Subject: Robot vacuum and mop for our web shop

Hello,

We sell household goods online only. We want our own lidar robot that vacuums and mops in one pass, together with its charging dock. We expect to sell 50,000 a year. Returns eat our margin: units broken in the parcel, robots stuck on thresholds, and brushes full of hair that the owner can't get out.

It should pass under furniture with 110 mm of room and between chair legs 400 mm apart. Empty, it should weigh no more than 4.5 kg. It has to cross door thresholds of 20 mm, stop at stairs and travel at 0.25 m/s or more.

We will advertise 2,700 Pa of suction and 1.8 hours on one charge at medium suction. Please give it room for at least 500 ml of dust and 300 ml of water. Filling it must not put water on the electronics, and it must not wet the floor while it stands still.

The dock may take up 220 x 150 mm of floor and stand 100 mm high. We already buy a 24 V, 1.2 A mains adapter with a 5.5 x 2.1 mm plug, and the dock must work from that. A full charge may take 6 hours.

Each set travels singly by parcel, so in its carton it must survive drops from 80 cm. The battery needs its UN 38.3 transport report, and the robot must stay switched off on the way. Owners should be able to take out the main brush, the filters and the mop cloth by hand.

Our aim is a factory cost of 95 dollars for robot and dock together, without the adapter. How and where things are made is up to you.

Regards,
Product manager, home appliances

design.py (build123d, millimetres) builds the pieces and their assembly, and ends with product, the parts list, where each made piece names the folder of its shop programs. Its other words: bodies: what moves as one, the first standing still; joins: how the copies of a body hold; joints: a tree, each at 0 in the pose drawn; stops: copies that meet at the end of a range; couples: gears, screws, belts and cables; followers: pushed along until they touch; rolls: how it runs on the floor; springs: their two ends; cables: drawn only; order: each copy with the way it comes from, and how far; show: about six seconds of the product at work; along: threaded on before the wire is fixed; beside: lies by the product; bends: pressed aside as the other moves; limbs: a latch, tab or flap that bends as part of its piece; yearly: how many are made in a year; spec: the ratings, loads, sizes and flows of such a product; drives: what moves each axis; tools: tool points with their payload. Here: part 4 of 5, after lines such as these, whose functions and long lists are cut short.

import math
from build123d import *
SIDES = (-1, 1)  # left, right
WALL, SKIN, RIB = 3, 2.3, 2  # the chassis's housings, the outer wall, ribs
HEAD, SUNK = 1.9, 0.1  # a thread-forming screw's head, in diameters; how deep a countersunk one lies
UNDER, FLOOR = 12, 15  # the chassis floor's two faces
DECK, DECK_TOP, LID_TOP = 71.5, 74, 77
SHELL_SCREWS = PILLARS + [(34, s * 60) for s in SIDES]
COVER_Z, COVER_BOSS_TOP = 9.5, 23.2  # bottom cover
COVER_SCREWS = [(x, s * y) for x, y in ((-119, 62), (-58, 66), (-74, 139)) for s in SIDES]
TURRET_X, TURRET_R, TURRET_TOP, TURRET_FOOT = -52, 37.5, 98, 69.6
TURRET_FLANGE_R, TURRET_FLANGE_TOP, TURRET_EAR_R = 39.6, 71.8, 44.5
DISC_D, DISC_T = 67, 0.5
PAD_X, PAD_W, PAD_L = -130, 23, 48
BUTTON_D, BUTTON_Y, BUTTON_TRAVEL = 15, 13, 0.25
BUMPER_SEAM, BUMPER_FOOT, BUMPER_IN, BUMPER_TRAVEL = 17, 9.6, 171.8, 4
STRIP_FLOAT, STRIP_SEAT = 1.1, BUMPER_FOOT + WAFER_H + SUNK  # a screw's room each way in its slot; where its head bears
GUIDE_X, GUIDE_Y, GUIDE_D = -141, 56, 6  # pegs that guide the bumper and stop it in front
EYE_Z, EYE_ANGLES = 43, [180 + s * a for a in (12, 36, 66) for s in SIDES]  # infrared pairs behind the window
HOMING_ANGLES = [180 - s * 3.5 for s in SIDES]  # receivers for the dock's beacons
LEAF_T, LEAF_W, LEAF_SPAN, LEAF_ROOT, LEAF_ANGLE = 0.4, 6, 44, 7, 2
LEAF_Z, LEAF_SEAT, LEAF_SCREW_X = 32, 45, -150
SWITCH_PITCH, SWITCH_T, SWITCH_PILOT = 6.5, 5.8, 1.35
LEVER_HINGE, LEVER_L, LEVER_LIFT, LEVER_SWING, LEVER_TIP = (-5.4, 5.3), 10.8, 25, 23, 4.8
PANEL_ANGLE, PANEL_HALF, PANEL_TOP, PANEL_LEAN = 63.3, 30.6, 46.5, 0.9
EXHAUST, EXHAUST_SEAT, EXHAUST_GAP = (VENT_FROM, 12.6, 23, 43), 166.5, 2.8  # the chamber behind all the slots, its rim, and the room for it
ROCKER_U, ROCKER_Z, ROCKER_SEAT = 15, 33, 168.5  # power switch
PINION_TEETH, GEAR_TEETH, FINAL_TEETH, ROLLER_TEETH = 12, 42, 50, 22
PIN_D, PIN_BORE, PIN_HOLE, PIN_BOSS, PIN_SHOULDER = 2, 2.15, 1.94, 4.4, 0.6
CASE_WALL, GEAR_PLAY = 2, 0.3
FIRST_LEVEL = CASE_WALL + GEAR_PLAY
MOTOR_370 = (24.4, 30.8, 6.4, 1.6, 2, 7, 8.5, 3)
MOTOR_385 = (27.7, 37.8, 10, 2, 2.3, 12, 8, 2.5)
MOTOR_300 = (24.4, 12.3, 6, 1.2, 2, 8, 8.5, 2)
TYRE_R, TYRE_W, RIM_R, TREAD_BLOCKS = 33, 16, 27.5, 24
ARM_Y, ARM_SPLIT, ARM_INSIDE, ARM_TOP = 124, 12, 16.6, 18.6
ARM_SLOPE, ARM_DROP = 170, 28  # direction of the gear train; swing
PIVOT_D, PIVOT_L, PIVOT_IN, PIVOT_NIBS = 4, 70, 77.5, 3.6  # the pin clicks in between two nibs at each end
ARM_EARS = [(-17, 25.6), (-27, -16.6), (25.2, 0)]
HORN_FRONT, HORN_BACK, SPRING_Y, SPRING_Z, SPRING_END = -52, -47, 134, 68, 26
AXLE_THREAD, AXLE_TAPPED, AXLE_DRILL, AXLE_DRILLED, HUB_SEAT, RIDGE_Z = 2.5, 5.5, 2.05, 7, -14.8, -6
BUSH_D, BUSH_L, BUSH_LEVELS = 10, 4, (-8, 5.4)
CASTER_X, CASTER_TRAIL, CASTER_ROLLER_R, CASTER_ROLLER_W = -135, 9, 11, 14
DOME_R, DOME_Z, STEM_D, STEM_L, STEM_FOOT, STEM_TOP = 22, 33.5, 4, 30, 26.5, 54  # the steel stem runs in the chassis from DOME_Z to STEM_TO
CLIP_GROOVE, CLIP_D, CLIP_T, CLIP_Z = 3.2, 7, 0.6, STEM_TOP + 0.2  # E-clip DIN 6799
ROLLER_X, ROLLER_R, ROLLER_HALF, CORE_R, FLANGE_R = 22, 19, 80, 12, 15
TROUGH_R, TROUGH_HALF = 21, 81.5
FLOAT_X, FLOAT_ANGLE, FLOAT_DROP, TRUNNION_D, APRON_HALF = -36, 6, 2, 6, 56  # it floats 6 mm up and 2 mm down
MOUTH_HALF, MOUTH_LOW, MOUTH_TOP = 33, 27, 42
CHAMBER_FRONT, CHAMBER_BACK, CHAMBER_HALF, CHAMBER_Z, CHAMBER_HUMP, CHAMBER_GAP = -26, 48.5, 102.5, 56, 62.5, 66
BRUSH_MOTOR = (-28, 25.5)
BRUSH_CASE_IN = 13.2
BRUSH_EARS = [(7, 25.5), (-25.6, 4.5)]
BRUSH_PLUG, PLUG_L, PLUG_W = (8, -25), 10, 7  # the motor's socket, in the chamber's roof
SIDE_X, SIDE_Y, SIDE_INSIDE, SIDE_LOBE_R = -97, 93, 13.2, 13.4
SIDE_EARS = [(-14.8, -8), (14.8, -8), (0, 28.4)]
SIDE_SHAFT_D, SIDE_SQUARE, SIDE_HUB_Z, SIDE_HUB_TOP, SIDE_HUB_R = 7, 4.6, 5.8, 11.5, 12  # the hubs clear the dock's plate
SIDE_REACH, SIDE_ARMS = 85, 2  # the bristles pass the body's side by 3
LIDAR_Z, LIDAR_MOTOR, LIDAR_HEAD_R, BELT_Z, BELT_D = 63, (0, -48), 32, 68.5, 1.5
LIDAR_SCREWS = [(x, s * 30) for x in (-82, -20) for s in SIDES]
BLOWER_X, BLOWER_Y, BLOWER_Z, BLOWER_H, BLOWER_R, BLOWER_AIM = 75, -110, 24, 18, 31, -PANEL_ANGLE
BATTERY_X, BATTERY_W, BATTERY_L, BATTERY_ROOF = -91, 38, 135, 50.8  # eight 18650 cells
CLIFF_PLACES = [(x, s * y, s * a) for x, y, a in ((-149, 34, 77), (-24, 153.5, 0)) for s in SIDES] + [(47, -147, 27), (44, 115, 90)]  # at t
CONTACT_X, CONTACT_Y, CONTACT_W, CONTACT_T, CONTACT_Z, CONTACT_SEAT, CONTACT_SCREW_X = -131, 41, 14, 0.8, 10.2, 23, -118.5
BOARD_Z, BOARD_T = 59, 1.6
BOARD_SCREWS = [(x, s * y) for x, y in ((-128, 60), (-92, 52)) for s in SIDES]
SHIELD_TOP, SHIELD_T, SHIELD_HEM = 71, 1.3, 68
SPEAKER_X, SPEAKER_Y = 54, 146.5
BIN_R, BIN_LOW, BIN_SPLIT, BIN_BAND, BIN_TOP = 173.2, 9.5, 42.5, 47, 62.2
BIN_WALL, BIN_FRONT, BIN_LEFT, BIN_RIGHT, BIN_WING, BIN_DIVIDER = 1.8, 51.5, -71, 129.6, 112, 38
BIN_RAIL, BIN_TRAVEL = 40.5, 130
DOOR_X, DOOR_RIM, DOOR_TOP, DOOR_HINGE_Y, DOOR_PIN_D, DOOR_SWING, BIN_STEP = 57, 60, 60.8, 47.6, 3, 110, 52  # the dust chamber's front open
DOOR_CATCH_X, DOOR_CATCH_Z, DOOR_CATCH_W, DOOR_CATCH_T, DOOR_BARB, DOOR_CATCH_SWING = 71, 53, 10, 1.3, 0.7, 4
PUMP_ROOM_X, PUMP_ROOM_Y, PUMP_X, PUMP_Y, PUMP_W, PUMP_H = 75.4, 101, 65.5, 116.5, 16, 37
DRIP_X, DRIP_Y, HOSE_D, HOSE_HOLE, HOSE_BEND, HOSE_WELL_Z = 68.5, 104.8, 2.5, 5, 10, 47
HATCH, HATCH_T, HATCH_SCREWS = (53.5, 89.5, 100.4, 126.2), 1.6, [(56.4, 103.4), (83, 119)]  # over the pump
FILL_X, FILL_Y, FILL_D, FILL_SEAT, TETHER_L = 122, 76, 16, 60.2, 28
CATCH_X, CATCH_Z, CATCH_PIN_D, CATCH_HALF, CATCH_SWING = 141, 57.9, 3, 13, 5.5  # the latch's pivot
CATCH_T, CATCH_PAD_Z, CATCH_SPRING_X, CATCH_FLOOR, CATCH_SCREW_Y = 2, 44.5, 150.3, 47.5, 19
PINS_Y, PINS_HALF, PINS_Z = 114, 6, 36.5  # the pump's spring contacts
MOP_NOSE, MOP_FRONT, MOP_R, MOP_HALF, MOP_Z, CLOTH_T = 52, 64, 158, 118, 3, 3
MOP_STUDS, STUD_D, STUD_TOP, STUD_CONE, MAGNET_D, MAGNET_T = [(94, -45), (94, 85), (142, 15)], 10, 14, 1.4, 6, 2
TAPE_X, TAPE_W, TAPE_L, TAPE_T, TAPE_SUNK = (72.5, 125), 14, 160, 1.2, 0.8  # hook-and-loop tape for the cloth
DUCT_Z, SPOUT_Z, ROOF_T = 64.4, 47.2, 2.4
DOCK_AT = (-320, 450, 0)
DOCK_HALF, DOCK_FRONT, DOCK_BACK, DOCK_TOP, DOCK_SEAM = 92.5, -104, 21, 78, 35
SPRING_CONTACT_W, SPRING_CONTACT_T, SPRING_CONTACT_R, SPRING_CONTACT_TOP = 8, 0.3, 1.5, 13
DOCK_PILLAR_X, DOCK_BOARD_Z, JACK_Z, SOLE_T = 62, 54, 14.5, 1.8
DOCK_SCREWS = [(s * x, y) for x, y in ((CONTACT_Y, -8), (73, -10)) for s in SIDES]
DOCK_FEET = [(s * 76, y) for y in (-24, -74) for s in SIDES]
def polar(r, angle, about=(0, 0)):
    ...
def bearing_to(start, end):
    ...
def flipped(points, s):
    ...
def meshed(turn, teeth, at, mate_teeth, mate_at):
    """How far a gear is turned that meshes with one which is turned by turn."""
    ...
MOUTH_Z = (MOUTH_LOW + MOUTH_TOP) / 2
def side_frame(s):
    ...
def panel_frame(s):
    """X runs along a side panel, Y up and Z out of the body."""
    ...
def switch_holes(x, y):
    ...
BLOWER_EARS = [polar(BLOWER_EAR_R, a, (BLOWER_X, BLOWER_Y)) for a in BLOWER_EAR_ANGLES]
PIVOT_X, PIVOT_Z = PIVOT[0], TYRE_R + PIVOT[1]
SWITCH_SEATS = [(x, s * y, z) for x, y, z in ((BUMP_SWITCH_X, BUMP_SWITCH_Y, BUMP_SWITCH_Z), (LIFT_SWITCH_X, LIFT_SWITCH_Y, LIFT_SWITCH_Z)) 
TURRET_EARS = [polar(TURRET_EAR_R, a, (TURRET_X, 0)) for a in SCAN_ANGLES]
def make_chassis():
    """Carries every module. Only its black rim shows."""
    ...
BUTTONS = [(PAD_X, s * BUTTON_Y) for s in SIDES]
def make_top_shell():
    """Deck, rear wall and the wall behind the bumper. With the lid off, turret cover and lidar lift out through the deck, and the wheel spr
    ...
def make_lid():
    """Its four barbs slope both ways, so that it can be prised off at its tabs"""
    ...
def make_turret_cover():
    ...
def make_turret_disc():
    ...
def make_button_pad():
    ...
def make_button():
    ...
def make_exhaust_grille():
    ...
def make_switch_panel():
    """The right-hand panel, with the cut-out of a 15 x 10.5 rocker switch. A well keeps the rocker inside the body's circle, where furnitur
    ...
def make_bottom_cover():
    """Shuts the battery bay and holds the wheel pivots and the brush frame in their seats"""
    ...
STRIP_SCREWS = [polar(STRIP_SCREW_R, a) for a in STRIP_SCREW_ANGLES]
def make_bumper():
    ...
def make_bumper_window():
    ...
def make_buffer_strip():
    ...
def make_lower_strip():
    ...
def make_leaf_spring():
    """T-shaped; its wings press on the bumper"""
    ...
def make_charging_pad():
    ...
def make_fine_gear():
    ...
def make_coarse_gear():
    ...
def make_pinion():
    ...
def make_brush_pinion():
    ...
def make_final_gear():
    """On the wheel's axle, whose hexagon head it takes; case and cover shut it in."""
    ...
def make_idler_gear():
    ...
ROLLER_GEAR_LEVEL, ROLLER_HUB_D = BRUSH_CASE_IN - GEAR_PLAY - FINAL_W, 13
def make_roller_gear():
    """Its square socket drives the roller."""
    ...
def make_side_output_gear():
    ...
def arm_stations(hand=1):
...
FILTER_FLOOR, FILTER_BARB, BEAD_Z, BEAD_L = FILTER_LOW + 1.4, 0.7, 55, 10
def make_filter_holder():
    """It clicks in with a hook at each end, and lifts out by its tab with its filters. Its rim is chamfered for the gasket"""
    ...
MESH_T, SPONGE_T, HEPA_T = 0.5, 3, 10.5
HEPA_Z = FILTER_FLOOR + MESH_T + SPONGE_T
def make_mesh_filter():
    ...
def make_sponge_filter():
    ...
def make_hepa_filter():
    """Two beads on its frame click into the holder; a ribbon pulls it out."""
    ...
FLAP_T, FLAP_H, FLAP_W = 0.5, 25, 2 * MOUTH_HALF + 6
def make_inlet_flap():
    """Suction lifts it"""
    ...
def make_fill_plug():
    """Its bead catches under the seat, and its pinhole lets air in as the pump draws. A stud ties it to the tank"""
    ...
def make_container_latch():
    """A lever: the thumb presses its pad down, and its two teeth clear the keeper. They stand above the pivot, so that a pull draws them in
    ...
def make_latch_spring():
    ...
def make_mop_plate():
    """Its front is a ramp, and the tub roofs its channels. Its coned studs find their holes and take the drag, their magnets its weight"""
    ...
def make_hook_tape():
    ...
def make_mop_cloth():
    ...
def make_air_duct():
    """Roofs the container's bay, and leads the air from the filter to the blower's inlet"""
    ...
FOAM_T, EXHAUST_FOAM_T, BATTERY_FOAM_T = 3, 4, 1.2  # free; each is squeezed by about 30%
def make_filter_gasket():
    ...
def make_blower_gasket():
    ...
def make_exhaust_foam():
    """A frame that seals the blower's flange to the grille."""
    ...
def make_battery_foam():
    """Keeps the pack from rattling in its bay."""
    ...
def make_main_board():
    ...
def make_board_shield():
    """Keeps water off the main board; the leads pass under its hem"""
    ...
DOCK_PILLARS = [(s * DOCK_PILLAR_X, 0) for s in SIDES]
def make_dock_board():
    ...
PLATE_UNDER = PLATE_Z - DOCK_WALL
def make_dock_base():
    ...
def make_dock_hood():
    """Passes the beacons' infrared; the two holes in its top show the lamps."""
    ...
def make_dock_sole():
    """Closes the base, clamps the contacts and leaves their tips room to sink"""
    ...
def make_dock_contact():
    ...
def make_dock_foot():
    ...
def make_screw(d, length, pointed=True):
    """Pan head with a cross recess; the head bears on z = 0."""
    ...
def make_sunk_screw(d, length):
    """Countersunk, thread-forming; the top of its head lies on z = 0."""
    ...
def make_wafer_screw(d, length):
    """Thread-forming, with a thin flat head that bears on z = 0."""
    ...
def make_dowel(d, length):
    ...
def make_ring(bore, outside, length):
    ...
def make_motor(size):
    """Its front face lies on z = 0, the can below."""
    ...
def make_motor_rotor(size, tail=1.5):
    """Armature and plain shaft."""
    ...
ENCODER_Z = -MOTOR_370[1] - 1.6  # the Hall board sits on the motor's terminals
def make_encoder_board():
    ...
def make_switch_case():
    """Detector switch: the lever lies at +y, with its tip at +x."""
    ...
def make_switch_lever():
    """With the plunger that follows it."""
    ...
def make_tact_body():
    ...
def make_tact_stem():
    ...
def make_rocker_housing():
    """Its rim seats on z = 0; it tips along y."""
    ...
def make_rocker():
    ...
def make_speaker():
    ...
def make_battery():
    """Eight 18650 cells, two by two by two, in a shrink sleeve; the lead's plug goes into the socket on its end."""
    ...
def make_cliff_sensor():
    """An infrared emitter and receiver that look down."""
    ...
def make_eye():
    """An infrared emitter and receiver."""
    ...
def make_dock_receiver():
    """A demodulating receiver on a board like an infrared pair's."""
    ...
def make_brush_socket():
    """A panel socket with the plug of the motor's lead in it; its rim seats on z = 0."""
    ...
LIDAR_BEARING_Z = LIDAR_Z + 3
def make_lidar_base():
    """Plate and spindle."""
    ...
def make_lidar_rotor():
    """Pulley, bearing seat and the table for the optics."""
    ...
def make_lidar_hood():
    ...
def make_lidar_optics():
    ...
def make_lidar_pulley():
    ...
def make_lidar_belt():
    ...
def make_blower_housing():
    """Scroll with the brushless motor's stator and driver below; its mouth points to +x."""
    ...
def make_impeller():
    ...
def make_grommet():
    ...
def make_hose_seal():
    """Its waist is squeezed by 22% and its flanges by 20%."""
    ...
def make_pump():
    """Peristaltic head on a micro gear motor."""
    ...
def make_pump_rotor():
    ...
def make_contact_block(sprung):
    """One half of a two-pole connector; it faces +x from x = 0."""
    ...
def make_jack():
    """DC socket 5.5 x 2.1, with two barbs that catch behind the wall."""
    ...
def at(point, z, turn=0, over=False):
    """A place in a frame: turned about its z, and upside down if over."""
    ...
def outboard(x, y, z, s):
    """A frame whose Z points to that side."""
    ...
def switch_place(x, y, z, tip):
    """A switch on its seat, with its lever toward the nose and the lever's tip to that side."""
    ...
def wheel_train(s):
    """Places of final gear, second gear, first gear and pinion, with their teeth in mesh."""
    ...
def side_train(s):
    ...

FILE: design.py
def brush_train():
    idler_turn = meshed(0, ROLLER_TEETH, (0, 0), ROLLER_TEETH, BRUSH_IDLER)
    gear_turn = meshed(idler_turn, ROLLER_TEETH, BRUSH_IDLER, PINION_TEETH, BRUSH_GEAR)
    return [BRUSH_CASE * place for place in (at((0, 0), 0), at(BRUSH_IDLER, ROLLER_GEAR_LEVEL, idler_turn), at(BRUSH_GEAR, FIRST_LEVEL, gear_turn),
                                             at(BRUSH_MOTOR, FIRST_LEVEL - 0.1, meshed(gear_turn, GEAR_TEETH, BRUSH_GEAR, PINION_TEETH, BRUSH_MOTOR)))]

HOME, DOCK, TURRET, CASTER, BRUSH_HEAD = Pos(), Pos(*DOCK_AT), Pos(TURRET_X), Pos(CASTER_X), Pos(ROLLER_X, 0, ROLLER_R)
ARMS = {s: outboard(0, s * ARM_Y, TYRE_R, s) for s in SIDES}
ROLLER, BRUSH_CASE = outboard(ROLLER_X, 0, ROLLER_R, -1), outboard(ROLLER_X, -FRAME_HALF, ROLLER_R, -1)
SIDE_PARKED = {-1: -46, 1: 46}
WHEEL_TRAINS, SIDE_TRAINS, BRUSH_TRAIN = [wheel_train(s) for s in SIDES], [side_train(s) for s in SIDES], brush_train()
WHEEL_MOTORS = [ARMS[s] * at(arm_stations(-s)[2], 0, 90 - s * ARM_SLOPE) for s in SIDES]
SIDE_MOTORS = [side_frame(s) * at((0, 0), SIDE_INSIDE + CASE_WALL, 150, True) for s in SIDES]
BRUSH_MOTOR_PLACE = BRUSH_CASE * at(BRUSH_MOTOR, 0, bearing_to(BRUSH_MOTOR, BRUSH_GEAR) + 90)
LIDAR_MOTOR_PLACE = TURRET * at(LIDAR_MOTOR, LIDAR_Z)
SIDE_HUBS = [train[0] * Pos(Z=-FLOOR) for train in SIDE_TRAINS]
BUMP_SWITCHES = [switch_place(*seat, -s) for s, seat in zip(SIDES, SWITCH_SEATS[:2])]
LIFT_SWITCHES = [switch_place(*seat, s) for s, seat in zip(SIDES, SWITCH_SEATS[2:])]
BLOWER = at((BLOWER_X, BLOWER_Y), BLOWER_Z, BLOWER_AIM)
POWER_SWITCH = panel_frame(1) * Pos(ROCKER_U, ROCKER_Z, ROCKER_SEAT)
BOARD_TOP = BOARD_Z + BOARD_T

if __name__ == "__main__":
    long_screw, screw, small_screw, motor_screw = make_screw(2.9, 13), make_screw(2.9, 9.5), make_screw(2.2, 9.5), make_screw(3, 5, False)
    fine_gear, coarse_gear, pinion, gear_pin = make_fine_gear(), make_coarse_gear(), make_pinion(), make_dowel(PIN_D, 15)
    motor, switch, lever = make_motor(MOTOR_370), make_switch_case(), make_switch_lever()

    def each(piece, places):
        return [place * piece for place in places]

    assembly = Compound(children=[
        HOME * make_chassis(),  # Chassis-1
        HOME * make_top_shell(),  # Top shell-1
        HOME * make_lid(),  # Lid-1
        HOME * make_bottom_cover(),  # Bottom cover-1
        *each(long_screw, [at(p, CHAMBER_Z, over=True) for p in SHELL_SCREWS]),  # Shell screw
        *each(make_sunk_screw(2.9, 13), [at(p, COVER_Z + SUNK, over=True) for p in COVER_SCREWS]),  # Cover screw
        TURRET * make_turret_cover(),  # Turret cover-1
        Pos(TURRET_X, 0, TURRET_TOP - DISC_T) * make_turret_disc(),  # Turret disc-1
        *each(small_screw, [at(p, TURRET_FLANGE_TOP) for p in TURRET_EARS]),  # Turret screw
        Pos(PAD_X, 0, DECK_TOP) * make_button_pad(),  # Button pad-1
        *each(make_button(), [at(p, DECK_TOP) for p in BUTTONS]),  # Button
        panel_frame(-1) * make_exhaust_grille(),  # Exhaust grille-1
        panel_frame(1) * make_switch_panel(),  # Switch panel-1
        POWER_SWITCH * make_rocker_housing(),  # Power switch-1
        POWER_SWITCH * make_rocker(),  # Power rocker-1

        HOME * make_bumper(),  # Bumper-1
        HOME * make_bumper_window(),  # Bumper window-1
        HOME * make_buffer_strip(),  # Buffer strip-1
        HOME * make_lower_strip(),  # Lower strip-1
        *each(make_wafer_screw(2.2, 16), [at(p, STRIP_SEAT, over=True) for p in STRIP_SCREWS]),  # Strip screw
        *each(make_eye(), [Rot(Z=a) for a in EYE_ANGLES]),  # Obstacle sensor
        *each(make_dock_receiver(), [Rot(Z=a) for a in HOMING_ANGLES]),  # Dock receiver
        HOME * make_leaf_spring(),  # Leaf spring-1
        Pos(LEAF_SCREW_X, 0, LEAF_SEAT + LEAF_T) * screw,  # Leaf screw-1
        *each(switch, BUMP_SWITCHES),  # Bumper switch
        *each(lever, BUMP_SWITCHES),  # Bumper switch lever

        ARMS[-1] * make_left_arm_case(),  # Left arm case-1
        ARMS[-1] * make_left_arm_cover(),  # Left arm cover-1
        ARMS[1] * make_right_arm_case(),  # Right arm case-1
        ARMS[1] * make_right_arm_cover(),  # Right arm cover-1
        *each(small_screw, [ARMS[s] * at(p, ARM_SPLIT + 2) for s in SIDES for p in flipped(ARM_EARS, -s)]),  # Arm screw
        *each(make_dowel(PIVOT_D, PIVOT_L), [outboard(PIVOT_X, s * PIVOT_IN, PIVOT_Z, s) for s in SIDES]),  # Pivot pin
        *each(make_dowel(PIN_D, 18), [ARMS[s] * at(p, PIN_SHOULDER) for s in SIDES for p in arm_stations(-s)[:2]]),  # Wheel gear pin
        *each(make_ring(6, BUSH_D, BUSH_L), [ARMS[s] * Pos(Z=z) for s in SIDES for z in BUSH_LEVELS]),  # Axle bush
        *each(make_wheel_axle(), ARMS.values()),  # Wheel axle
        *each(make_wheel_hub(), ARMS.values()),  # Wheel hub
        *each(make_screw(AXLE_THREAD, 6, False), [ARMS[s] * at((0, 0), HUB_SEAT, over=True) for s in SIDES]),  # Wheel screw
        *each(make_tyre(), ARMS.values()),  # Tyre
        *each(make_final_gear(), [train[0] for train in WHEEL_TRAINS]),  # Final gear
        *each(coarse_gear, [train[1] for train in WHEEL_TRAINS] + [BRUSH_TRAIN[2]]),  # Coarse gear
        *each(fine_gear, [train[2] for train in WHEEL_TRAINS] + [train[k] for train in SIDE_TRAINS for k in (1, 2)]),  # Fine gear
        *each(pinion, [train[3] for train in WHEEL_TRAINS + SIDE_TRAINS]),  # Pinion
        *each(motor, WHEEL_MOTORS),  # Wheel motor
        *each(make_motor_rotor(MOTOR_370, 6), WHEEL_MOTORS),  # Wheel motor rotor
        *each(motor_screw, [m * Pos(s * MOTOR_370[6], 0, CASE_WALL) for m in WHEEL_MOTORS + SIDE_MOTORS for s in SIDES]),  # Motor screw
        *each(make_encoder_board(), [m * Pos(Z=ENCODER_Z) for m in WHEEL_MOTORS]),  # Encoder board
        *each(make_ring(1.98, 13, 2.5), [m * Pos(Z=ENCODER_Z - 4.3) for m in WHEEL_MOTORS]),  # Encoder magnet
        *each(make_wheel_spring(), [Location((HORN_BACK, s * SPRING_Y, SPRING_Z), (0, 90, 0)) for s in SIDES]),  # Wheel spring
        *each(switch, LIFT_SWITCHES),  # Lift switch
        *each(lever, LIFT_SWITCHES),  # Lift switch lever
        *each(make_screw(1.7, 9.5), [at(p, z + SWITCH_T) for x, y, z in SWITCH_SEATS for p in switch_holes(x, y)]),  # Switch screw

        CASTER * make_caster_fork(),  # Caster fork-1
        outboard(CASTER_X + CASTER_TRAIL, 0, CASTER_ROLLER_R, 1) * make_caster_roller(),  # Caster roller-1
        outboard(CASTER_X + CASTER_TRAIL, -CASTER_PIN_L / 2, CASTER_ROLLER_R, 1) * make_dowel(CASTER_PIN_D, CASTER_PIN_L),  # Caster pin-1
        CASTER * Pos(Z=STEM_FOOT) * make_caster_stem(),  # Caster stem-1
        CASTER * Pos(Z=CLIP_Z) * make_caster_clip(),  # Caster clip-1

        BRUSH_HEAD * make_brush_frame(),  # Brush frame-1
        BRUSH_HEAD * make_brush_guard(),  # Brush guard-1
        Location((ROLLER_X + TROUGH_OUT - 0.2, 0, LIP_H / 2), (0, 90, 0)) * make_guard_lip(),  # Guard lip-1
        Pos(BOOT_X, 0, MOUTH_Z) * Plane.YZ.location * make_duct_boot(),  # Duct boot-1
        ROLLER * make_roller_core(),  # Roller core-1
        ROLLER * Pos(Z=-ROLLER_HALF) * make_roller_end(),  # Roller end-1
        *each(make_roller_blade(), [ROLLER * Rot(Z=a) * Rot(X=90) * Pos(Z=-BLADE_T / 2) for a in (0, 180)]),  # Roller blade
        *each(make_bristle_row(), [ROLLER * Rot(Z=a) for a in (0, 180)]),  # Bristle row
        outboard(ROLLER_X, TROUGH_HALF, ROLLER_R, 1) * make_bearing_cap(),  # Bearing cap-1
        BRUSH_CASE * make_brush_case(),  # Brush case-1
        BRUSH_CASE * Pos(Z=BRUSH_CASE_IN) * make_brush_case_cover(),  # Brush case cover-1
        *each(make_screw(2.9, 22), [BRUSH_CASE * at(p, BRUSH_CASE_IN + CASE_WALL) for p in BRUSH_EARS]),  # Brush case screw
        BRUSH_TRAIN[0] * make_roller_gear(),  # Roller gear-1
        BRUSH_TRAIN[1] * make_idler_gear(),  # Idler gear-1
        BRUSH_TRAIN[3] * make_brush_pinion(),  # Brush pinion-1
        *each(gear_pin, [BRUSH_CASE * at(p, PIN_SHOULDER) for p in (BRUSH_IDLER, BRUSH_GEAR)] + [side_frame(s) * at(p, PIN_SHOULDER) for s in SIDES for p in (SIDE_SECOND, SIDE_FIRST)]),  # Gear pin
        BRUSH_MOTOR_PLACE * make_motor(MOTOR_385),  # Brush motor-1
        BRUSH_MOTOR_PLACE * make_motor_rotor(MOTOR_385),  # Brush motor rotor-1
        *each(make_screw(2.5, 5, False), [BRUSH_MOTOR_PLACE * Pos(s * MOTOR_385[6], 0, CASE_WALL) for s in SIDES]),  # Brush motor screw
        Pos(*BRUSH_PLUG, CHAMBER_Z + WALL) * make_brush_socket(),  # Brush socket-1

        *each(make_side_case(), [side_frame(s) for s in SIDES]),  # Side case
        *each(make_side_cover(), [side_frame(s) * Pos(Z=SIDE_INSIDE) for s in SIDES]),  # Side cover
        *each(long_screw, [side_frame(s) * at(p, SIDE_INSIDE + CASE_WALL) for s in SIDES for p in SIDE_EARS]),  # Side case screw
        *each(make_side_output_gear(), [train[0] for train in SIDE_TRAINS]),  # Side output gear
        *each(motor, SIDE_MOTORS),  # Side motor
        *each(make_motor_rotor(MOTOR_370), SIDE_MOTORS),  # Side motor rotor
        *each(make_side_brush_hub(), SIDE_HUBS),  # Side brush hub
        *each(make_bristle_tuft(), [hub * Rot(Z=360 * k / SIDE_ARMS) for hub in SIDE_HUBS for k in range(SIDE_ARMS)]),  # Bristle tuft
        *each(small_screw, [hub * at((0, 0), SIDE_HUB_Z, over=True) for hub in SIDE_HUBS]),  # Hub screw

        TURRET * make_lidar_base(),  # Lidar base-1
        TURRET * make_lidar_rotor(),  # Lidar rotor-1
        TURRET * make_lidar_hood(),  # Lidar hood-1
        TURRET * make_lidar_optics(),  # Lidar optics-1
        TURRET * Pos(Z=LIDAR_BEARING_Z) * make_ring(25, 28.8, 7),  # Lidar bearing inner ring-1
        TURRET * Pos(Z=LIDAR_BEARING_Z) * make_ring(28.86, 37, 7),  # Lidar bearing outer ring-1
        LIDAR_MOTOR_PLACE * make_motor(MOTOR_300),  # Lidar motor-1
        LIDAR_MOTOR_PLACE * make_motor_rotor(MOTOR_300),  # Lidar motor rotor-1
        *each(make_screw(2, 4, False), [LIDAR_MOTOR_PLACE * Pos(s * MOTOR_300[6], 0, 2) for s in SIDES]),  # Lidar motor screw
        TURRET * at(LIDAR_MOTOR, 0) * make_lidar_pulley(),  # Lidar pulley-1
        TURRET * Pos(Z=BELT_Z) * make_lidar_belt(),  # Lidar belt-1
        *each(screw, [at(p, LIDAR_Z + 2) for p in LIDAR_SCREWS]),  # Lidar screw

        BLOWER * make_blower_housing(),  # Blower housing-1
        BLOWER * make_impeller(),  # Impeller-1
        *each(make_grommet(), [at(p, BLOWER_Z) for p in BLOWER_EARS]),  # Blower grommet
        *each(long_screw, [at(p, BLOWER_Z + 3.5) for p in BLOWER_EARS]),  # Blower screw
        Pos(BLOWER_X, BLOWER_Y, BLOWER_Z + BLOWER_H + 3) * make_blower_gasket(),  # Blower gasket-1
        panel_frame(-1) * Pos(Z=EXHAUST_SEAT - EXHAUST_GAP) * make_exhaust_foam(),  # Exhaust foam-1
        HOME * make_air_duct(),  # Air duct-1
        Pos(Z=DUCT_Z - FOAM_T) * make_filter_gasket(),  # Filter gasket-1

        Pos(BATTERY_X, 0, UNDER + BATTERY_W / 2) * make_battery(),  # Battery-1
        Pos(BATTERY_X, 0, UNDER + BATTERY_W) * make_battery_foam(),  # Battery foam-1
        Pos(Z=BOARD_Z) * make_main_board(),  # Main board-1
        HOME * make_board_shield(),  # Board shield-1
        *each(screw, [at(p, BOARD_TOP + SHIELD_T) for p in BOARD_SCREWS]),  # Board screw
        *each(make_tact_body(), [at(p, BOARD_TOP) for p in BUTTONS]),  # Tact switch
        *each(make_tact_stem(), [at(p, BOARD_TOP) for p in BUTTONS]),  # Tact switch stem
        *each(make_cliff_sensor(), [at((x, y), FLOOR, a) for x, y, a in CLIFF_PLACES]),  # Fall sensor
        *each(make_charging_pad(), [Pos(Y=s * CONTACT_Y) for s in SIDES]),  # Charging pad
        *each(screw, [Pos(CONTACT_SCREW_X, s * CONTACT_Y, CONTACT_SEAT + CONTACT_T) for s in SIDES]),  # Pad screw
        Pos(SPEAKER_X, SPEAKER_Y, FLOOR) * make_speaker(),  # Speaker-1
        Pos(BIN_FRONT - 0.5, PINS_Y, PINS_Z) * make_contact_block(True),  # Spring contacts-1

        HOME * make_container_tub(),  # Container tub-1
        HOME * make_container_top(),  # Container top-1
        HOME * make_dust_door(),  # Dust door-1
        Pos(DOOR_BACK) * Plane.YZ.location * make_door_seal(),  # Door seal-1
        Pos(DOOR_BACK, 0, MOUTH_LOW - 3 + FLAP_H / 2) * Plane.YZ.location * make_inlet_flap(),  # Inlet flap-1
        HOME * make_filter_holder(),  # Filter holder-1
        Pos(Z=FILTER_FLOOR) * make_mesh_filter(),  # Mesh filter-1
        Pos(Z=FILTER_FLOOR + MESH_T) * make_sponge_filter(),  # Sponge filter-1
        Pos(Z=HEPA_Z) * make_hepa_filter(),  # HEPA filter-1
        Pos(Z=FILL_SEAT) * make_fill_plug(),  # Fill plug-1
        HOME * make_container_latch(),  # Container latch-1
        Pos(CATCH_SPRING_X, 0, CATCH_FLOOR) * make_latch_spring(),  # Latch spring-1
        *each(make_ring(3.2, 9, 0.8), [at(p, CATCH_SEAT) for p in CATCH_SCREWS]),  # Latch washer
        *each(make_screw(2.2, 6.5), [at(p, CATCH_SEAT + 0.8) for p in CATCH_SCREWS]),  # Latch screw
        HOME * make_pump_cover(),  # Pump cover-1
        *each(make_sunk_screw(2.2, 6.5), [at(p, BIN_TOP - SUNK) for p in HATCH_SCREWS]),  # Pump screw
        Pos(PUMP_X, PUMP_Y, BIN_FLOOR) * make_pump(),  # Water pump-1
        Pos(PUMP_X, PUMP_Y, BIN_FLOOR) * make_pump_rotor(),  # Pump rotor-1
        Pos(HOSE_X, DRIP_Y, HOSE_WELL_Z - BIN_WALL / 2) * make_hose_seal(),  # Hose seal-1
        at((BIN_FRONT, PINS_Y), PINS_Z, 180) * make_contact_block(False),  # Contact pads-1
        HOME * make_mop_plate(),  # Mop plate-1
        *each(make_dowel(MAGNET_D, MAGNET_T), [at(p, z) for z in (STUD_TOP, STUD_TOP - MAGNET_T) for p in MOP_STUDS]),  # Magnet
        *each(make_hook_tape(), [Pos(x, 0, MOP_Z + TAPE_SUNK - TAPE_T) for x in TAPE_X]),  # Hook tape
        Pos(Z=MOP_Z - CLOTH_T) * make_mop_cloth(),  # Mop cloth-1

        DOCK * make_dock_base(),  # Dock base-1
        DOCK * make_dock_hood(),  # Dock hood-1
        DOCK * make_dock_sole(),  # Dock sole-1
        DOCK * Pos(Z=DOCK_BOARD_Z) * make_dock_board(),  # Dock board-1
        *each(make_dock_contact(), [DOCK * Pos(s * CONTACT_Y) for s in SIDES]),  # Dock contact
        *each(make_dock_foot(), [DOCK * at(p, 0) for p in DOCK_FEET]),  # Dock foot
        *each(screw, [DOCK * at(p, PLATE_UNDER - 1.4 - SPRING_CONTACT_T * (abs(p[0]) == CONTACT_Y), over=True) for p in DOCK_SCREWS]),  # Sole screw
        *each(screw, [DOCK * at(p, DOCK_BOARD_Z - 2, over=True) for p in DOCK_PILLARS]),  # Hood screw
        DOCK * Location((DOCK_HALF - 3.05, 0, JACK_Z), (0, 90, 0)) * make_jack(),  # Supply socket-1
    ])


# ---- The product ----

def n(name, *numbers):
    """Names of copies."""
    return [f"{name}-{k}" for k in numbers or (1,)]


def upto(name, count):
    return n(name, *range(1, count + 1))


def made(name, material, finish, **more):
    return name, {"folder": name.lower().replace(" ", "_"), "material": material, "finish": finish, **more}


def bought(name, kind, material=None, finish=None, grams=None, **more):
    return name, {"bought": kind, **({"material": material, "finish": finish, "grams": grams} if material else {}), **more}


def tapped(motor):
    pitch = {2: 0.4, 2.5: 0.45, 3: 0.5}[motor[7]]
    return [{"male": False, "d": motor[7], "pitch": pitch, "from": [s * motor[6], 0, 0], "to": [s * motor[6], 0, -4]} for s in SIDES]


def sunk_screw(name, d, length, grams):
    thread = {"male": True, "d": d, "pitch": -round(0.45 * d, 1), "from": [0, 0, -round(d / 2, 1)], "to": [0, 0, -length]}
    return bought(name, f"countersunk thread-forming screw for plastics {d} x {length}", "steel", "zinc steel", grams, threads=[thread])


def point(place, x=0, y=0, z=0):
    return [round(v, 3) for v in (place * Pos(x, y, z)).position]


def hinge(name, on, place, axis, **more):
    return {"name": name, "type": "hinge", "on": on, "moves": name, "at": point(place), "axis": axis, **more}


def switch_lever(name, place):
    return hinge(name, "frame", place * Pos(*LEVER_HINGE, SWITCH_T / 2), point(Location((0, 0, 0), place.orientation), z=-1), range=[0, LEVER_SWING])


def slide(name, on, place, axis, travel, **more):
    return {"name": name, "type": "slide", "on": on, "moves": name, "at": point(place), "axis": axis, "range": travel, **more}


def geared(follows, drive, teeth, drive_teeth, gear, drive_gear):
    return {"follows": follows, "drive": drive, "ratio": -drive_teeth / teeth, "between": [gear, drive_gear]}


def put(copies, way=None, travel=30, **more):
    return {"put": copies, **({"from": way, "travel": travel} if way else {}), **more}


def group(name, *steps):
    return {"group": name, "steps": list(steps)}


UP, DOWN, AHEAD, ASTERN, LEFT, RIGHT = [0, 0, 1], [0, 0, -1], [-1, 0, 0], [1, 0, 0], [0, -1, 0], [0, 1, 0]
WHITE, BLACK, GREY, SMOKED = "white plastic", "black plastic", "#a4a4a6 plastic", "#38383a plastic"
ACETAL = "acetal (POM)"
WHEEL_MOTOR = "brushed DC motor 370, 12 V, 6000 rpm, 0.35 A, with tail shaft"
SIDE_MOTOR, BRUSH_MOTOR_NAME, LIDAR_MOTOR_NAME = "brushed DC motor 370, 12 V, 7000 rpm, 0.2 A", "brushed DC motor RS-385, 12 V, 9500 rpm, 0.8 A", "brushed DC motor RF-300, 5 V, 4200 rpm, 0.08 A"
LIDAR, BLOWER_NAME, PUMP = "triangulating lidar, 5 V 2 W, 0.15 to 8 m, inductive supply to its head", "brushless blower motor 14.4 V 30 W, 2700 Pa, with driver", "micro gear motor with peristaltic pump head, 5 V 0.5 W"
DETECTOR, TACT = "lever detector switch 12.8 x 6.5 x 5.8, 0.1 A 30 V, 0.35 N, 1.3 mm to switch and 2.9 mm of overtravel", "tactile switch 6 x 6 x 9.5, surface mount, 1.6 N"
ROCKER = "rectangular rocker switch 15 x 10.5, cut-out 13.5 x 8.5, 1-pole, 6 A"

PIECES = dict([
    made("Chassis", "ABS", BLACK), made("Top shell", "PC-ABS", WHITE), made("Lid", "PC-ABS", WHITE), made("Bottom cover", "ABS", BLACK),
    made("Turret cover", "PC-ABS", WHITE), made("Turret disc", "aluminium 5052-H32", "brushed aluminium"), made("Button pad", "ABS", GREY), made("Button", "ABS", GREY),
    made("Exhaust grille", "ABS", BLACK), made("Switch panel", "ABS", BLACK),
    made("Bumper", "PC-ABS", WHITE), made("Bumper window", "PC", "#2c2c2e plastic", flexible=True), made("Buffer strip", "rubber EPDM", "black rubber"), made("Lower strip", "ABS", BLACK),
    made("Leaf spring", "stainless spring steel 301", "stainless steel", flexible=True), made("Charging pad", "brass C260", "nickel"),
    *[made(f"{side} arm {part}", "PA6-GF30", BLACK) for side in ("Left", "Right") for part in ("case", "cover")],
    made("Wheel axle", "cold-heading steel C10C", "zinc steel"), made("Wheel hub", "PA6", BLACK), made("Tyre", "TPE", "dark grey rubber"),
    made("Final gear", "PA6", "#e8e0c8 plastic"), made("Coarse gear", ACETAL, WHITE), made("Fine gear", ACETAL, WHITE), made("Pinion", "brass C360", "brass"),
    made("Wheel spring", "spring steel", "steel"), made("Caster fork", ACETAL, BLACK), made("Caster roller", "PA6", BLACK),
    made("Brush frame", "ABS", BLACK), made("Brush guard", "ABS", "dark grey plastic"), made("Guard lip", "rubber EPDM", "black rubber"), made("Duct boot", "rubber EPDM", "black rubber", flexible=True),
    made("Roller core", "ABS", "dark grey plastic"), made("Roller end", "PA6", WHITE), made("Roller blade", "rubber NR", "#d9661f rubber"), made("Bearing cap", ACETAL, WHITE),
    made("Brush case", "PA6", BLACK), made("Brush case cover", "PA6", BLACK), made("Roller gear", ACETAL, WHITE), made("Idler gear", "PA6", "#e8e0c8 plastic"), made("Brush pinion", "brass C360", "brass"),
    made("Side case", ACETAL, BLACK), made("Side cover", ACETAL, BLACK), made("Side output gear", "PA6", "#e8e0c8 plastic"), made("Side brush hub", "PA6", BLACK),
    made("Air duct", "ABS", WHITE), *[made(name, "foam", "dark grey foam") for name in ("Blower gasket", "Filter gasket", "Exhaust foam", "Battery foam", "Sponge filter", "Door seal")],

    made("Main board", "FR4", "green"), made("Board shield", "PP", "clear"), made("Dock board", "FR4", "green"),
    made("Container tub", "PC", SMOKED), made("Container top", "PC", SMOKED), made("Dust door", "PC", SMOKED), made("Pump cover", "PC", SMOKED),
    made("Filter holder", "ABS", "dark grey plastic"), made("Mesh filter", "fabric", "white fabric"),
    made("Inlet flap", "rubber EPDM", "black rubber"), made("Fill plug", "silicone", "grey rubber"), made("Container latch", ACETAL, "dark grey plastic"), made("Latch spring", "stainless steel 304", "stainless steel"),
    made("Mop plate", "ABS", BLACK), made("Mop cloth", "felt", "grey felt"),
    made("Dock base", "ABS", WHITE), made("Dock hood", "PC", "#141416 plastic"), made("Dock sole", "ABS", WHITE), made("Dock contact", "phosphor bronze", "nickel", flexible=True), made("Dock foot", "rubber EPDM", "grey rubber"),

    *[bought(f"{name} screw", "TAPPING 2.9x9.5") for name in ("Leaf", "Pad", "Board", "Lidar", "Sole", "Hood")],
    *[bought(f"{name} screw", "TAPPING 2.9x13") for name in ("Shell", "Side case", "Blower")],
    *[bought(f"{name} screw", "TAPPING 2.2x9.5") for name in ("Turret", "Arm", "Hub")],  # a side brush is driven by its square, not by its screw
    bought("Brush case screw", "TAPPING 2.9x22"), bought("Latch screw", "TAPPING 2.2x6.5"), bought("Switch screw", "TAPPING 1.7x9.5"), sunk_screw("Cover screw", 2.9, 13, 0.55),
    bought("Strip screw", "wafer-head thread-forming screw for plastics 2.2 x 16", "steel", "zinc steel", 0.4, threads=[{"male": True, "d": 2.2, "pitch": -1, "from": [0, 0, 0], "to": [0, 0, -16]}]),
    sunk_screw("Pump screw", 2.2, 6.5, 0.17),
    bought("Motor screw", "ISO7045 M3x5"), bought("Brush motor screw", "ISO7045 M2.5x5"), bought("Lidar motor screw", "ISO7045 M2x4"), bought("Wheel screw", "ISO7045 M2.5x6"),  # all with a thread-locking patch
    bought("Pivot pin", "ISO2338 4x70"), bought("Magnet", "MAGNET 6x2"),
    *[bought(name, f"steel pin {size}, knurled at one end", "steel", "steel", grams) for name, size, grams in (("Wheel gear pin", "2 x 18", 0.44), ("Gear pin", "2 x 15", 0.37), ("Caster pin", "2.5 x 20", 0.77))],
    bought("Latch washer", "large washer M3, 3.2 x 9 x 0.8", "steel", "zinc steel", 0.35),
    bought("Caster stem", "grooved pin with neck DIN 1469 C 4 x 30", "steel", "zinc steel", 2.9), bought("Caster clip", "DIN6799 3.2"),
    bought("Axle bush", "sintered bronze bush 6 x 10 x 4", "sintered bronze", "bronze", 1.4),
    bought("Wheel motor", WHEEL_MOTOR, "steel", "zinc steel", 38, threads=tapped(MOTOR_370)), bought("Wheel motor rotor", WHEEL_MOTOR, "steel", "steel", 15),
    bought("Side motor", SIDE_MOTOR, "steel", "zinc steel", 36, threads=tapped(MOTOR_370)), bought("Side motor rotor", SIDE_MOTOR, "steel", "steel", 15),
    bought("Brush motor", BRUSH_MOTOR_NAME, "steel", "zinc steel", 52, threads=tapped(MOTOR_385)), bought("Brush motor rotor", BRUSH_MOTOR_NAME, "steel", "steel", 24),
    bought("Lidar motor", LIDAR_MOTOR_NAME, "steel", "zinc steel", 17, threads=tapped(MOTOR_300)), bought("Lidar motor rotor", LIDAR_MOTOR_NAME, "steel", "steel", 5),
    bought("Encoder board", "Hall encoder board for a 370 motor, 3.3 V", "FR4", "green", 2), bought("Encoder magnet", "eight-pole plastic-bonded ferrite encoder disc 13 x 2.5", "ferrite in PA6", "dark grey", 1.3),
    bought("Lidar base", LIDAR, "ABS", BLACK, 62), bought("Lidar rotor", LIDAR, "ABS", BLACK, 40), bought("Lidar hood", LIDAR, "ABS", BLACK, 9), bought("Lidar optics", LIDAR, "aluminium", "dark grey", 30),
    bought("Lidar bearing inner ring", "BEARING 6805"), bought("Lidar bearing outer ring", "BEARING 6805"),
    bought("Lidar pulley", "round-belt pulley 11, push fit on a 2 mm shaft", "acetal", WHITE, 0.4), bought("Lidar belt", "round drive belt 1.5 mm, endless, 200 long", "polyurethane", "amber", 0.4, flexible=True),
    bought("Blower housing", BLOWER_NAME, "PBT", WHITE, 135), bought("Impeller", BLOWER_NAME, "PBT", GREY, 45), bought("Blower grommet", "rubber mounting grommet 3 x 8 x 5 with brass sleeve", "rubber", "black rubber", 0.3),
    bought("Water pump", PUMP, "plastic and steel", GREY, 14), bought("Pump rotor", PUMP, "acetal", WHITE, 1),
    bought("Hose seal", "silicone sealing grommet for a 5 mm hole, 2.5 mm hose, 1.8 mm wall", "silicone", "grey rubber", 0.15),
    bought("Battery", "lithium-ion pack 14.4 V 5200 mAh, 4S2P 18650, with protection and thermistor", "lithium-ion cells", "#1f6fd0 plastic", 400),
    *[bought(name, DETECTOR, "pbt", BLACK, 0.5) for name in ("Bumper switch", "Lift switch")], *[bought(f"{name} lever", DETECTOR, "stainless steel 301", "stainless steel", 0.1) for name in ("Bumper switch", "Lift switch")],
    bought("Tact switch", TACT, "pa6", BLACK, 0.25), bought("Tact switch stem", TACT, "pom", GREY, 0.08),
    bought("Power switch", ROCKER, "pa66", BLACK, 1.4), bought("Power rocker", ROCKER, "pa66", BLACK, 0.5),
    bought("Fall sensor", "infrared fall sensor module, 3.3 V, four pins", "PC", "#707478 clear plastic", 2.5), bought("Obstacle sensor", "infrared emitter and receiver module, 3.3 V, four pins", "FR4", "green", 0.8),
    bought("Dock receiver", "infrared receiver module, 38 kHz, 3.3 V, three pins", "FR4", "green", 0.8), bought("Brush socket", "two-pole snap-in panel connector with latching plug, 5 A", "pa66", BLACK, 1.2),
    bought("Speaker", "voice loudspeaker, 20 across, 8 ohm, 0.5 W", "steel", "zinc steel", 2.6),
    bought("Spring contacts", "two-pole spring-pin connector, 1 A", "pa6", BLACK, 0.6), bought("Contact pads", "two-pole target connector, 1 A", "pa6", BLACK, 0.5),
    bought("HEPA filter", "pleated HEPA cartridge 81 x 41 x 10.5 with pull ribbon", "paper in a PP frame", "white", 12), bought("Hook tape", "hook-and-loop tape 14 x 160: self-adhesive hook half, sew-on loop half", "fabric", "black", 0.8, flexible=True),
    bought("Bristle row", "tufted strip of nylon bristles", "nylon", "black", 1.5), bought("Bristle tuft", "bundle of nylon bristles", "nylon", "black", 0.4, flexible=True),
    bought("Supply socket", "snap-in DC socket 5.5 x 2.1, 24 V 2 A", "pa66", BLACK, 2),  # for a bought 24 V adapter
])

CONTAINER = n("Container tub") + n("Container top") + n("Filter holder") + n("Mesh filter") + n("Sponge filter") + n("HEPA filter") + n("Fill plug") + n("Latch spring") + upto("Latch washer", 2) \
    + upto("Latch screw", 2) + n("Water pump") + n("Pump cover") + upto("Pump screw", 2) + n("Hose seal") + n("Contact pads") + n("Mop plate") + upto("Hook tape", 2) + n("Mop cloth") + upto("Magnet", 6)
DOCK_COPIES = n("Dock base") + n("Dock hood") + n("Dock sole") + n("Dock board") + upto("Dock contact", 2) + upto("Dock foot", 4) + upto("Sole screw", 4) + upto("Hood screw", 2) + n("Supply socket")

BODIES = {
    "frame": n("Chassis"),
    "bumper": n("Bumper") + n("Bumper window") + n("Buffer strip") + n("Lower strip") + upto("Strip screw", 6) + upto("Obstacle sensor", 6) + upto("Dock receiver", 2),
    "caster swivel": n("Caster fork") + n("Caster pin") + n("Caster stem") + n("Caster clip"), "caster roller": n("Caster roller"),
    "brush float": n("Brush frame") + n("Brush guard") + n("Guard lip") + n("Duct boot") + n("Bearing cap") + n("Brush case") + n("Brush case cover") + upto("Brush case screw", 2) + n("Gear pin", 1, 2)
    + n("Brush motor") + upto("Brush motor screw", 2),
    "main brush": n("Roller core") + n("Roller end") + upto("Roller blade", 2) + upto("Bristle row", 2) + n("Roller gear"),
    "brush idler": n("Idler gear"), "brush gear": n("Coarse gear", 3), "brush motor": n("Brush motor rotor") + n("Brush pinion"),
    "lidar": n("Lidar rotor") + n("Lidar hood") + n("Lidar optics") + n("Lidar bearing outer ring"), "lidar motor": n("Lidar motor rotor") + n("Lidar pulley"),
    "blower": n("Impeller"), "container": CONTAINER, "container latch": n("Container latch"), "dust door": n("Dust door") + n("Door seal") + n("Inlet flap"),
    "pump": n("Pump rotor"), "power switch": n("Power rocker"),
}
JOINS = [
    ["Lid-1", "Top shell-1", "snap"], ["Turret disc-1", "Turret cover-1", "glue"], ["Air duct-1", "Top shell-1", "weld"],
    ["Filter gasket-1", "Air duct-1", "glue"],  # its face has a slip film
    ["Blower gasket-1", "Blower housing-1", "glue"], ["Exhaust foam-1", "Blower housing-1", "glue"],
    ["Power switch-1", "Switch panel-1", "snap"], ["Speaker-1", "Chassis-1", "glue"], ["Spring contacts-1", "Chassis-1", "glue"], ["Battery foam-1", "Battery-1", "glue"],
    ["Bumper window-1", "Bumper-1", "weld"], ["Buffer strip-1", "Bumper-1", "glue"], *[[c, "Bumper-1", "glue"] for c in upto("Obstacle sensor", 6) + upto("Dock receiver", 2)],
    *[[c, "Chassis-1", "glue"] for c in upto("Fall sensor", 6)],
    ["Caster pin-1", "Caster fork-1", "press"], ["Caster stem-1", "Caster fork-1", "press"], ["Caster clip-1", "Caster stem-1", "snap"], ["Brush socket-1", "Chassis-1", "snap"],
    *[[c, "Chassis-1", "snap"] for c in upto("Pivot pin", 2)],
    ["Brush guard-1", "Brush frame-1", "snap"], ["Guard lip-1", "Brush guard-1", "glue"],
    ["Duct boot-1", "Brush frame-1", "glue"],
    ["Roller end-1", "Roller core-1", "press"],  # it carries no torque, and the bearing cap shuts it in
    *[[c, "Roller core-1", "glue"] for c in upto("Roller blade", 2) + upto("Bristle row", 2)],  # bristles are tufted into drilled holes, here and in the side brushes
    *[[c, "Brush case-1", "press"] for c in n("Gear pin", 1, 2)], ["Brush pinion-1", "Brush motor rotor-1", "press"],
    ["Lidar bearing inner ring-1", "Lidar base-1", "press"], ["Lidar bearing outer ring-1", "Lidar rotor-1", "press"], ["Lidar pulley-1", "Lidar motor rotor-1", "press"],
    *[[c, "Main board-1", "solder"] for c in upto("Tact switch", 2)],
    ["Container top-1", "Container tub-1", "weld"], ["Filter holder-1", "Container top-1", "snap"], ["HEPA filter-1", "Filter holder-1", "snap"],
    ["Inlet flap-1", "Dust door-1", "glue"], ["Door seal-1", "Dust door-1", "glue"],  # the flap by its top edge
    ["Fill plug-1", "Container top-1", "press"], ["Contact pads-1", "Container tub-1", "glue"],
    *[join for k in (1, 2, 3) for join in ([f"Magnet-{k}", "Container tub-1", "glue"], [f"Magnet-{k + 3}", "Mop plate-1", "glue"], [f"Magnet-{k + 3}", f"Magnet-{k}", "magnet"])],
    *[join for c in upto("Hook tape", 2) for join in ([c, "Mop plate-1", "glue"], ["Mop cloth-1", c, "sew"])],  # the tape's halves part, and the cloth peels off for washing; its 4 mm of pile are drawn as the floor presses them
    *[[c, "Dock sole-1", "glue"] for c in upto("Dock foot", 4)], ["Supply socket-1", "Dock base-1", "snap"],
    *[[c, "Dock base-1", "press"] for c in n("Dock hood") + n("Dock board") + n("Dock sole") + upto("Dock contact", 2)],  # the lip and pegs only locate these; screws hold them
]
JOINTS = [
    slide("bumper", "frame", Pos(GUIDE_X, 0, FLOOR), ASTERN, [0, BUMPER_TRAVEL]),  # a hit from the side skews it about the far peg, and trips the near switch at 0.7 degrees
    hinge("caster swivel", "frame", CASTER * Pos(Z=DOME_Z), UP), hinge("caster roller", "caster swivel", CASTER * Pos(CASTER_TRAIL, 0, CASTER_ROLLER_R), RIGHT),
    hinge("brush float", "frame", Pos(FLOAT_X, 0, ROLLER_R), LEFT, range=[-FLOAT_DROP, FLOAT_ANGLE], holds_by="load", lifted=True),  # the roller rests on the floor
    *[hinge(name, "brush float", place, LEFT) for name, place in zip(("main brush", "brush idler", "brush gear", "brush motor"), BRUSH_TRAIN)],
    hinge("lidar", "frame", TURRET * Pos(Z=BELT_Z), UP), hinge("lidar motor", "frame", LIDAR_MOTOR_PLACE, UP), hinge("blower", "frame", BLOWER, UP),
    hinge("container latch", "container", Pos(CATCH_X, 0, CATCH_Z), RIGHT, range=[0, CATCH_SWING]),
    slide("container", "frame", Pos(100, 30, BIN_RAIL), ASTERN, [0, BIN_TRAVEL], comes_out=True, after={"container latch": CATCH_SWING}),
    hinge("dust door", "container", Pos(*DOOR_AXIS, BIN_SPLIT), DOWN, range=[0, DOOR_SWING], holds_by="hand", after={"container latch": CATCH_SWING, "container": BIN_TRAVEL, "door catch": DOOR_CATCH_SWING}),
    hinge("pump", "container", Pos(PUMP_X, PUMP_Y, BIN_FLOOR), UP),
    hinge("power switch", "frame", POWER_SWITCH * Pos(Z=0.75), [*polar(1, PANEL_ANGLE + 90), 0], range=[-22, 0], holds_by=["Power rocker-1", "Power switch-1"]),
]
COUPLES = [
    geared("brush idler", "main brush", ROLLER_TEETH, ROLLER_TEETH, "Idler gear-1", "Roller gear-1"), geared("brush gear", "brush idler", PINION_TEETH, ROLLER_TEETH, "Coarse gear-3", "Idler gear-1"),
    geared("brush motor", "brush gear", PINION_TEETH, GEAR_TEETH, "Brush pinion-1", "Coarse gear-3"),
    {"follows": "lidar motor", "drive": "lidar", "between": ["Lidar pulley-1", "Lidar rotor-1"], "belt": "Lidar belt-1"},
]
DRIVES = [
    {"joint": "main brush", "by": ["Brush motor-1", "Brush motor rotor-1"], "rated": 0.042, "peak": 0.26, "speed": 7500},  # 6.4 : 1, 1250 rpm
    {"joint": "lidar", "by": ["Lidar motor-1", "Lidar motor rotor-1"], "rated": 0.0027, "peak": 0.01, "speed": 1800},  # 5 : 1, 300 rpm
    {"joint": "blower", "by": ["Blower housing-1", "Impeller-1"], "rated": 0.009, "peak": 0.018, "speed": 144000},  # 24000 rpm: 63 m/s at the vanes' tips for 2700 Pa
    {"joint": "pump", "by": ["Water pump-1", "Pump rotor-1"], "rated": 0.02, "peak": 0.06, "speed": 360},
]
STOPS = [
    {"joint": "bumper", "at": 0, "between": ["Lower strip-1", "Chassis-1"]}, {"joint": "bumper", "at": BUMPER_TRAVEL, "between": ["Bumper-1", "Chassis-1"]},
    {"joint": "brush float", "at": -FLOAT_DROP, "between": ["Brush frame-1", "Bottom cover-1"]}, {"joint": "brush float", "at": FLOAT_ANGLE, "between": ["Brush frame-1", "Chassis-1"]},
    {"joint": "container", "at": 0, "between": ["Container tub-1", "Chassis-1"]},
    {"joint": "container latch", "at": 0, "between": ["Container latch-1", "Container top-1"]}, {"joint": "container latch", "at": CATCH_SWING, "between": ["Container latch-1", "Container tub-1"]},
    {"joint": "dust door", "at": DOOR_SWING, "between": ["Dust door-1", "Container tub-1"]},
]
SPRINGS = [{"copy": "Latch spring-1", "from": ["container", [CATCH_SPRING_X, 0, CATCH_FLOOR]], "to": ["container latch", [CATCH_SPRING_X, 0, CATCH_UNDER]]}]
LIMBS = [{"name": "door catch", "of": "Dust door-1", "box": [[DOOR_BACK + 0.2, BIN_LEFT - 4, DOOR_CATCH_Z - DOOR_CATCH_W], [DOOR_CATCH_X + 10, BIN_LEFT, DOOR_CATCH_Z + DOOR_CATCH_W]],
          "at": [DOOR_BACK + 0.2, DOOR_CATCH_Y - 0.8, DOOR_CATCH_Z], "axis": DOWN, "range": [0, DOOR_CATCH_SWING], "after": {"container latch": CATCH_SWING, "container": BIN_TRAVEL}}]
FOLLOWERS, WHEEL_STEPS, SIDE_STEPS = [], [], []

for k, (s, side) in enumerate(zip(SIDES, ("left", "right")), 1):
    case, cover, two, three = f"{side.title()} arm case-1", f"{side.title()} arm cover-1", (2 * k - 1, 2 * k), (3 * k - 2, 3 * k - 1, 3 * k)
    arm, wheel, brush, out, inward = f"{side} arm", f"{side} wheel", f"{side} side brush", [0, s, 0], [0, -s, 0]
    wheel_names, side_names = [wheel] + [f"{wheel} {part}" for part in ("second gear", "first gear", "motor")], [brush] + [f"{brush} {part}" for part in ("second gear", "first gear", "motor")]
    wheel_gears = n("Final gear", k) + n("Coarse gear", k) + n("Fine gear", k) + n("Pinion", k)
    side_gears = n("Side output gear", k) + n("Fine gear", 2 * k + 1, 2 * k + 2) + n("Pinion", k + 2)
    side_pins = n("Gear pin", 2 * k + 1, 2 * k + 2)
    BODIES |= {
        arm: [case, cover] + n("Arm screw", *three) + n("Wheel gear pin", *two) + n("Axle bush", *two) + n("Wheel motor", k) + n("Motor screw", *two) + n("Encoder board", k),
        wheel: n("Wheel axle", k) + n("Wheel hub", k) + n("Wheel screw", k) + n("Tyre", k) + wheel_gears[:1], wheel_names[1]: wheel_gears[1:2], wheel_names[2]: wheel_gears[2:3],
        wheel_names[3]: n("Wheel motor rotor", k) + n("Encoder magnet", k) + wheel_gears[3:],
        brush: side_gears[:1] + n("Side brush hub", k) + n("Bristle tuft", *two) + n("Hub screw", k), side_names[1]: side_gears[1:2], side_names[2]: side_gears[2:3],
        side_names[3]: n("Side motor rotor", k) + side_gears[3:],
        f"{side} bumper switch": n("Bumper switch lever", k), f"{side} lift switch": n("Lift switch lever", k), f"{side} button": n("Button", k) + n("Tact switch stem", k),
    }
    JOINS += [*[[c, case, "press"] for c in n("Wheel gear pin", *two) + n("Axle bush", *two)],
              [f"Tyre-{k}", f"Wheel hub-{k}", "press"], *[[c, f"Wheel motor rotor-{k}", "press"] for c in n("Pinion", k) + n("Encoder magnet", k)], [f"Encoder board-{k}", f"Wheel motor-{k}", "solder"],
              *[[c, f"Side case-{k}", "press"] for c in side_pins], [f"Pinion-{k + 2}", f"Side motor rotor-{k}", "press"], *[[c, f"Side brush hub-{k}", "glue"] for c in n("Bristle tuft", *two)],
              [f"Button-{k}", f"Tact switch stem-{k}", "rests"]]
    JOINTS += [hinge(arm, "frame", Pos(PIVOT_X, s * ARM_Y, PIVOT_Z), RIGHT, range=[0, ARM_DROP], lifted=True),
               *[hinge(name, arm, place, LEFT) for name, place in zip(wheel_names, WHEEL_TRAINS[k - 1])], *[hinge(name, "frame", place, [0, 0, s]) for name, place in zip(side_names, SIDE_TRAINS[k - 1])],
               switch_lever(f"{side} bumper switch", BUMP_SWITCHES[k - 1]), switch_lever(f"{side} lift switch", LIFT_SWITCHES[k - 1]),
               slide(f"{side} button", "frame", at(BUTTONS[k - 1], DECK_TOP), DOWN, [0, BUTTON_TRAVEL], holds_by=[f"Tact switch stem-{k}", f"Tact switch-{k}"])]
    for names, gears, last in ((wheel_names, wheel_gears, FINAL_TEETH), (side_names, side_gears, GEAR_TEETH)):
        COUPLES += [geared(names[j + 1], names[j], PINION_TEETH, GEAR_TEETH if j else last, gears[j + 1], gears[j]) for j in range(3)]
    DRIVES += [{"joint": wheel, "by": n("Wheel motor", k) + n("Wheel motor rotor", k), "rated": 0.2, "peak": 0.65, "speed": 520},  # 51 : 1, 0.3 m/s; the peak is that of the 1 A limit
               {"joint": brush, "by": n("Side motor", k) + n("Side motor rotor", k), "rated": 0.04, "peak": 0.17, "speed": 840}]  # 43 : 1, 140 rpm; cut off at 0.4 A
    STOPS += [{"joint": arm, "at": 0, "between": [case, "Chassis-1"]}, {"joint": arm, "at": ARM_DROP, "between": [case, "Chassis-1"]}]
    SPRINGS += [{"copy": f"Wheel spring-{k}", "from": [arm, [HORN_BACK, s * SPRING_Y, SPRING_Z]], "to": ["frame", [SPRING_END, s * SPRING_Y, SPRING_Z]]}]
    FOLLOWERS += [{"joint": f"{side} bumper switch", "between": [f"Bumper switch lever-{k}", "Bumper-1"], "toward": -1}, {"joint": f"{side} lift switch", "between": [f"Lift switch lever-{k}", case], "toward": -1}]
    WHEEL_STEPS += [
        group(f"{side} tyre", put(n("Wheel hub", k)), put(n("Tyre", k), out)),
        group(f"{side} wheel motor", put(n("Wheel motor", k) + n("Wheel motor rotor", k)), put(n("Encoder board", k), inward), put(n("Encoder magnet", k), inward)),
        group(f"{side} wheel module", put([case]), put(n("Axle bush", two[0]), inward), put(n("Axle bush", two[1]), out), put(n("Wheel gear pin", *two), out),
              put([f"@{side} wheel motor"], inward), put(n("Motor screw", *two), out), *[put([gear], out) for gear in wheel_gears[::-1]], put(n("Wheel axle", k), out, 45),
              put([cover], out), put(n("Arm screw", *three), out), put([f"@{side} tyre"], inward, 60), put(n("Wheel screw", k), inward), put(n("Pivot pin", k), out, 80)),
        put([f"@{side} wheel module"], DOWN, 75), put(n("Lift switch", k) + n("Lift switch lever", k), UP), put(n("Switch screw", *[j + 4 for j in two]), UP), put(n("Wheel spring", k), UP)]
    SIDE_STEPS += [
        group(f"{side} side motor", put(n("Side cover", k)), put(n("Side motor", k) + n("Side motor rotor", k), UP), put(n("Motor screw", *[j + 4 for j in two]), DOWN), put(side_gears[3:], DOWN)),
        group(f"{side} side drive", put(n("Side case", k)), put(side_pins, UP), *[put([gear], UP) for gear in side_gears[:3]], put([f"@{side} side motor"], UP)),
        put([f"@{side} side drive"], UP, 70), put(n("Side case screw", *three), UP, 60),
        put(n("Bumper switch", k) + n("Bumper switch lever", k), UP, 50), put(n("Switch screw", *two), UP, 50),
        group(brush, put(n("Side brush hub", k)), put(n("Bristle tuft", *two), UP))]

ORDER = [
    put(n("Chassis")), put(upto("Fall sensor", 6), UP, 70), put(upto("Charging pad", 2), UP, 70), put(upto("Pad screw", 2), UP, 60), put(n("Speaker"), UP, 70), put(n("Spring contacts"), UP, 40), put(n("Brush socket"), UP),
    group("caster", put(n("Caster fork")), put(n("Caster roller"), DOWN), put(n("Caster pin"), RIGHT, 40), put(n("Caster stem"), UP)),
    put(["@caster"], DOWN, 60), put(n("Caster clip"), AHEAD, 8), put(n("Leaf spring"), UP, 45), put(n("Leaf screw"), UP),
    *SIDE_STEPS, *WHEEL_STEPS,
    group("blower", put(n("Blower housing") + n("Impeller")), put(upto("Blower grommet", 2), in_place="opened"), put(n("Blower gasket"), UP), put(n("Exhaust foam"), [*polar(1, BLOWER_AIM), 0])),
    put(n("Exhaust grille"), UP, 60), put(["@blower"], UP, 60), put(upto("Blower screw", 2), UP, 50),
    group("main board", put(n("Main board")), *[put(n("Tact switch", k) + n("Tact switch stem", k), UP) for k in (1, 2)]), put(["@main board"], UP),
    group("lidar head", put(n("Lidar rotor") + n("Lidar optics") + n("Lidar hood"))),
    group("lidar", put(n("Lidar base")), put(n("Lidar motor") + n("Lidar motor rotor"), DOWN), put(upto("Lidar motor screw", 2), UP), put(n("Lidar pulley"), UP),
          put(n("Lidar bearing inner ring") + n("Lidar bearing outer ring"), UP), put(["@lidar head"], UP), put(n("Lidar belt"), in_place="wound")),
    put(["@lidar"], UP, 40), put(upto("Lidar screw", 4), UP, 40), put(n("Board shield"), UP), put(upto("Board screw", 4), UP),
    group("switch panel", put(n("Switch panel")), put(n("Power switch") + n("Power rocker"), [*polar(1, PANEL_ANGLE), 0])), put(["@switch panel"], UP, 60),
    group("door", put(n("Dust door")), put(n("Door seal"), ASTERN), put(n("Inlet flap"), ASTERN)),
    group("filters", put(n("Filter holder")), put(n("Mesh filter"), UP), put(n("Sponge filter"), UP), put(n("HEPA filter"), UP)),
    group("mop", put(n("Mop plate")), put(n("Magnet", 4, 5, 6), UP), put(upto("Hook tape", 2), DOWN), put(n("Mop cloth"), DOWN)),
    group("container", put(n("Container tub")), put(n("Magnet", 1, 2, 3), DOWN), put(n("Contact pads"), UP), put(["@door"], UP, 60), put(n("Container top"), UP, 45),
          put(n("Hose seal"), in_place="opened"), put(n("Water pump") + n("Pump rotor"), UP, 60), put(n("Pump cover"), UP), put(upto("Pump screw", 2), UP),
          put(n("Latch spring"), UP), put(n("Container latch"), UP), put(upto("Latch washer", 2), UP), put(upto("Latch screw", 2), UP), put(["@filters"], UP), put(n("Fill plug"), UP), put(["@mop"], DOWN)),
    put(["@container"], ASTERN, BIN_TRAVEL),  # it is drawn out again, by its latch, while the bellows is buttoned in
    group("top", put(n("Top shell")), put(n("Air duct"), DOWN, 70), put(n("Filter gasket"), DOWN, 60)), group("turret", put(n("Turret cover")), put(n("Turret disc"), UP)),
    put(["@top"], UP, 90), put(upto("Shell screw", 8), DOWN, 70), put(["@turret"], UP), put(upto("Turret screw", 3), UP), put(upto("Button", 2), UP), put(n("Button pad"), UP), put(n("Lid"), UP, 40),
    group("roller", put(n("Roller core")), put(n("Roller blade", 1), ASTERN), put(n("Roller blade", 2), AHEAD), put(n("Bristle row", 1), UP), put(n("Bristle row", 2), DOWN),
          put(n("Roller end"), RIGHT), put(n("Bearing cap"), RIGHT)),
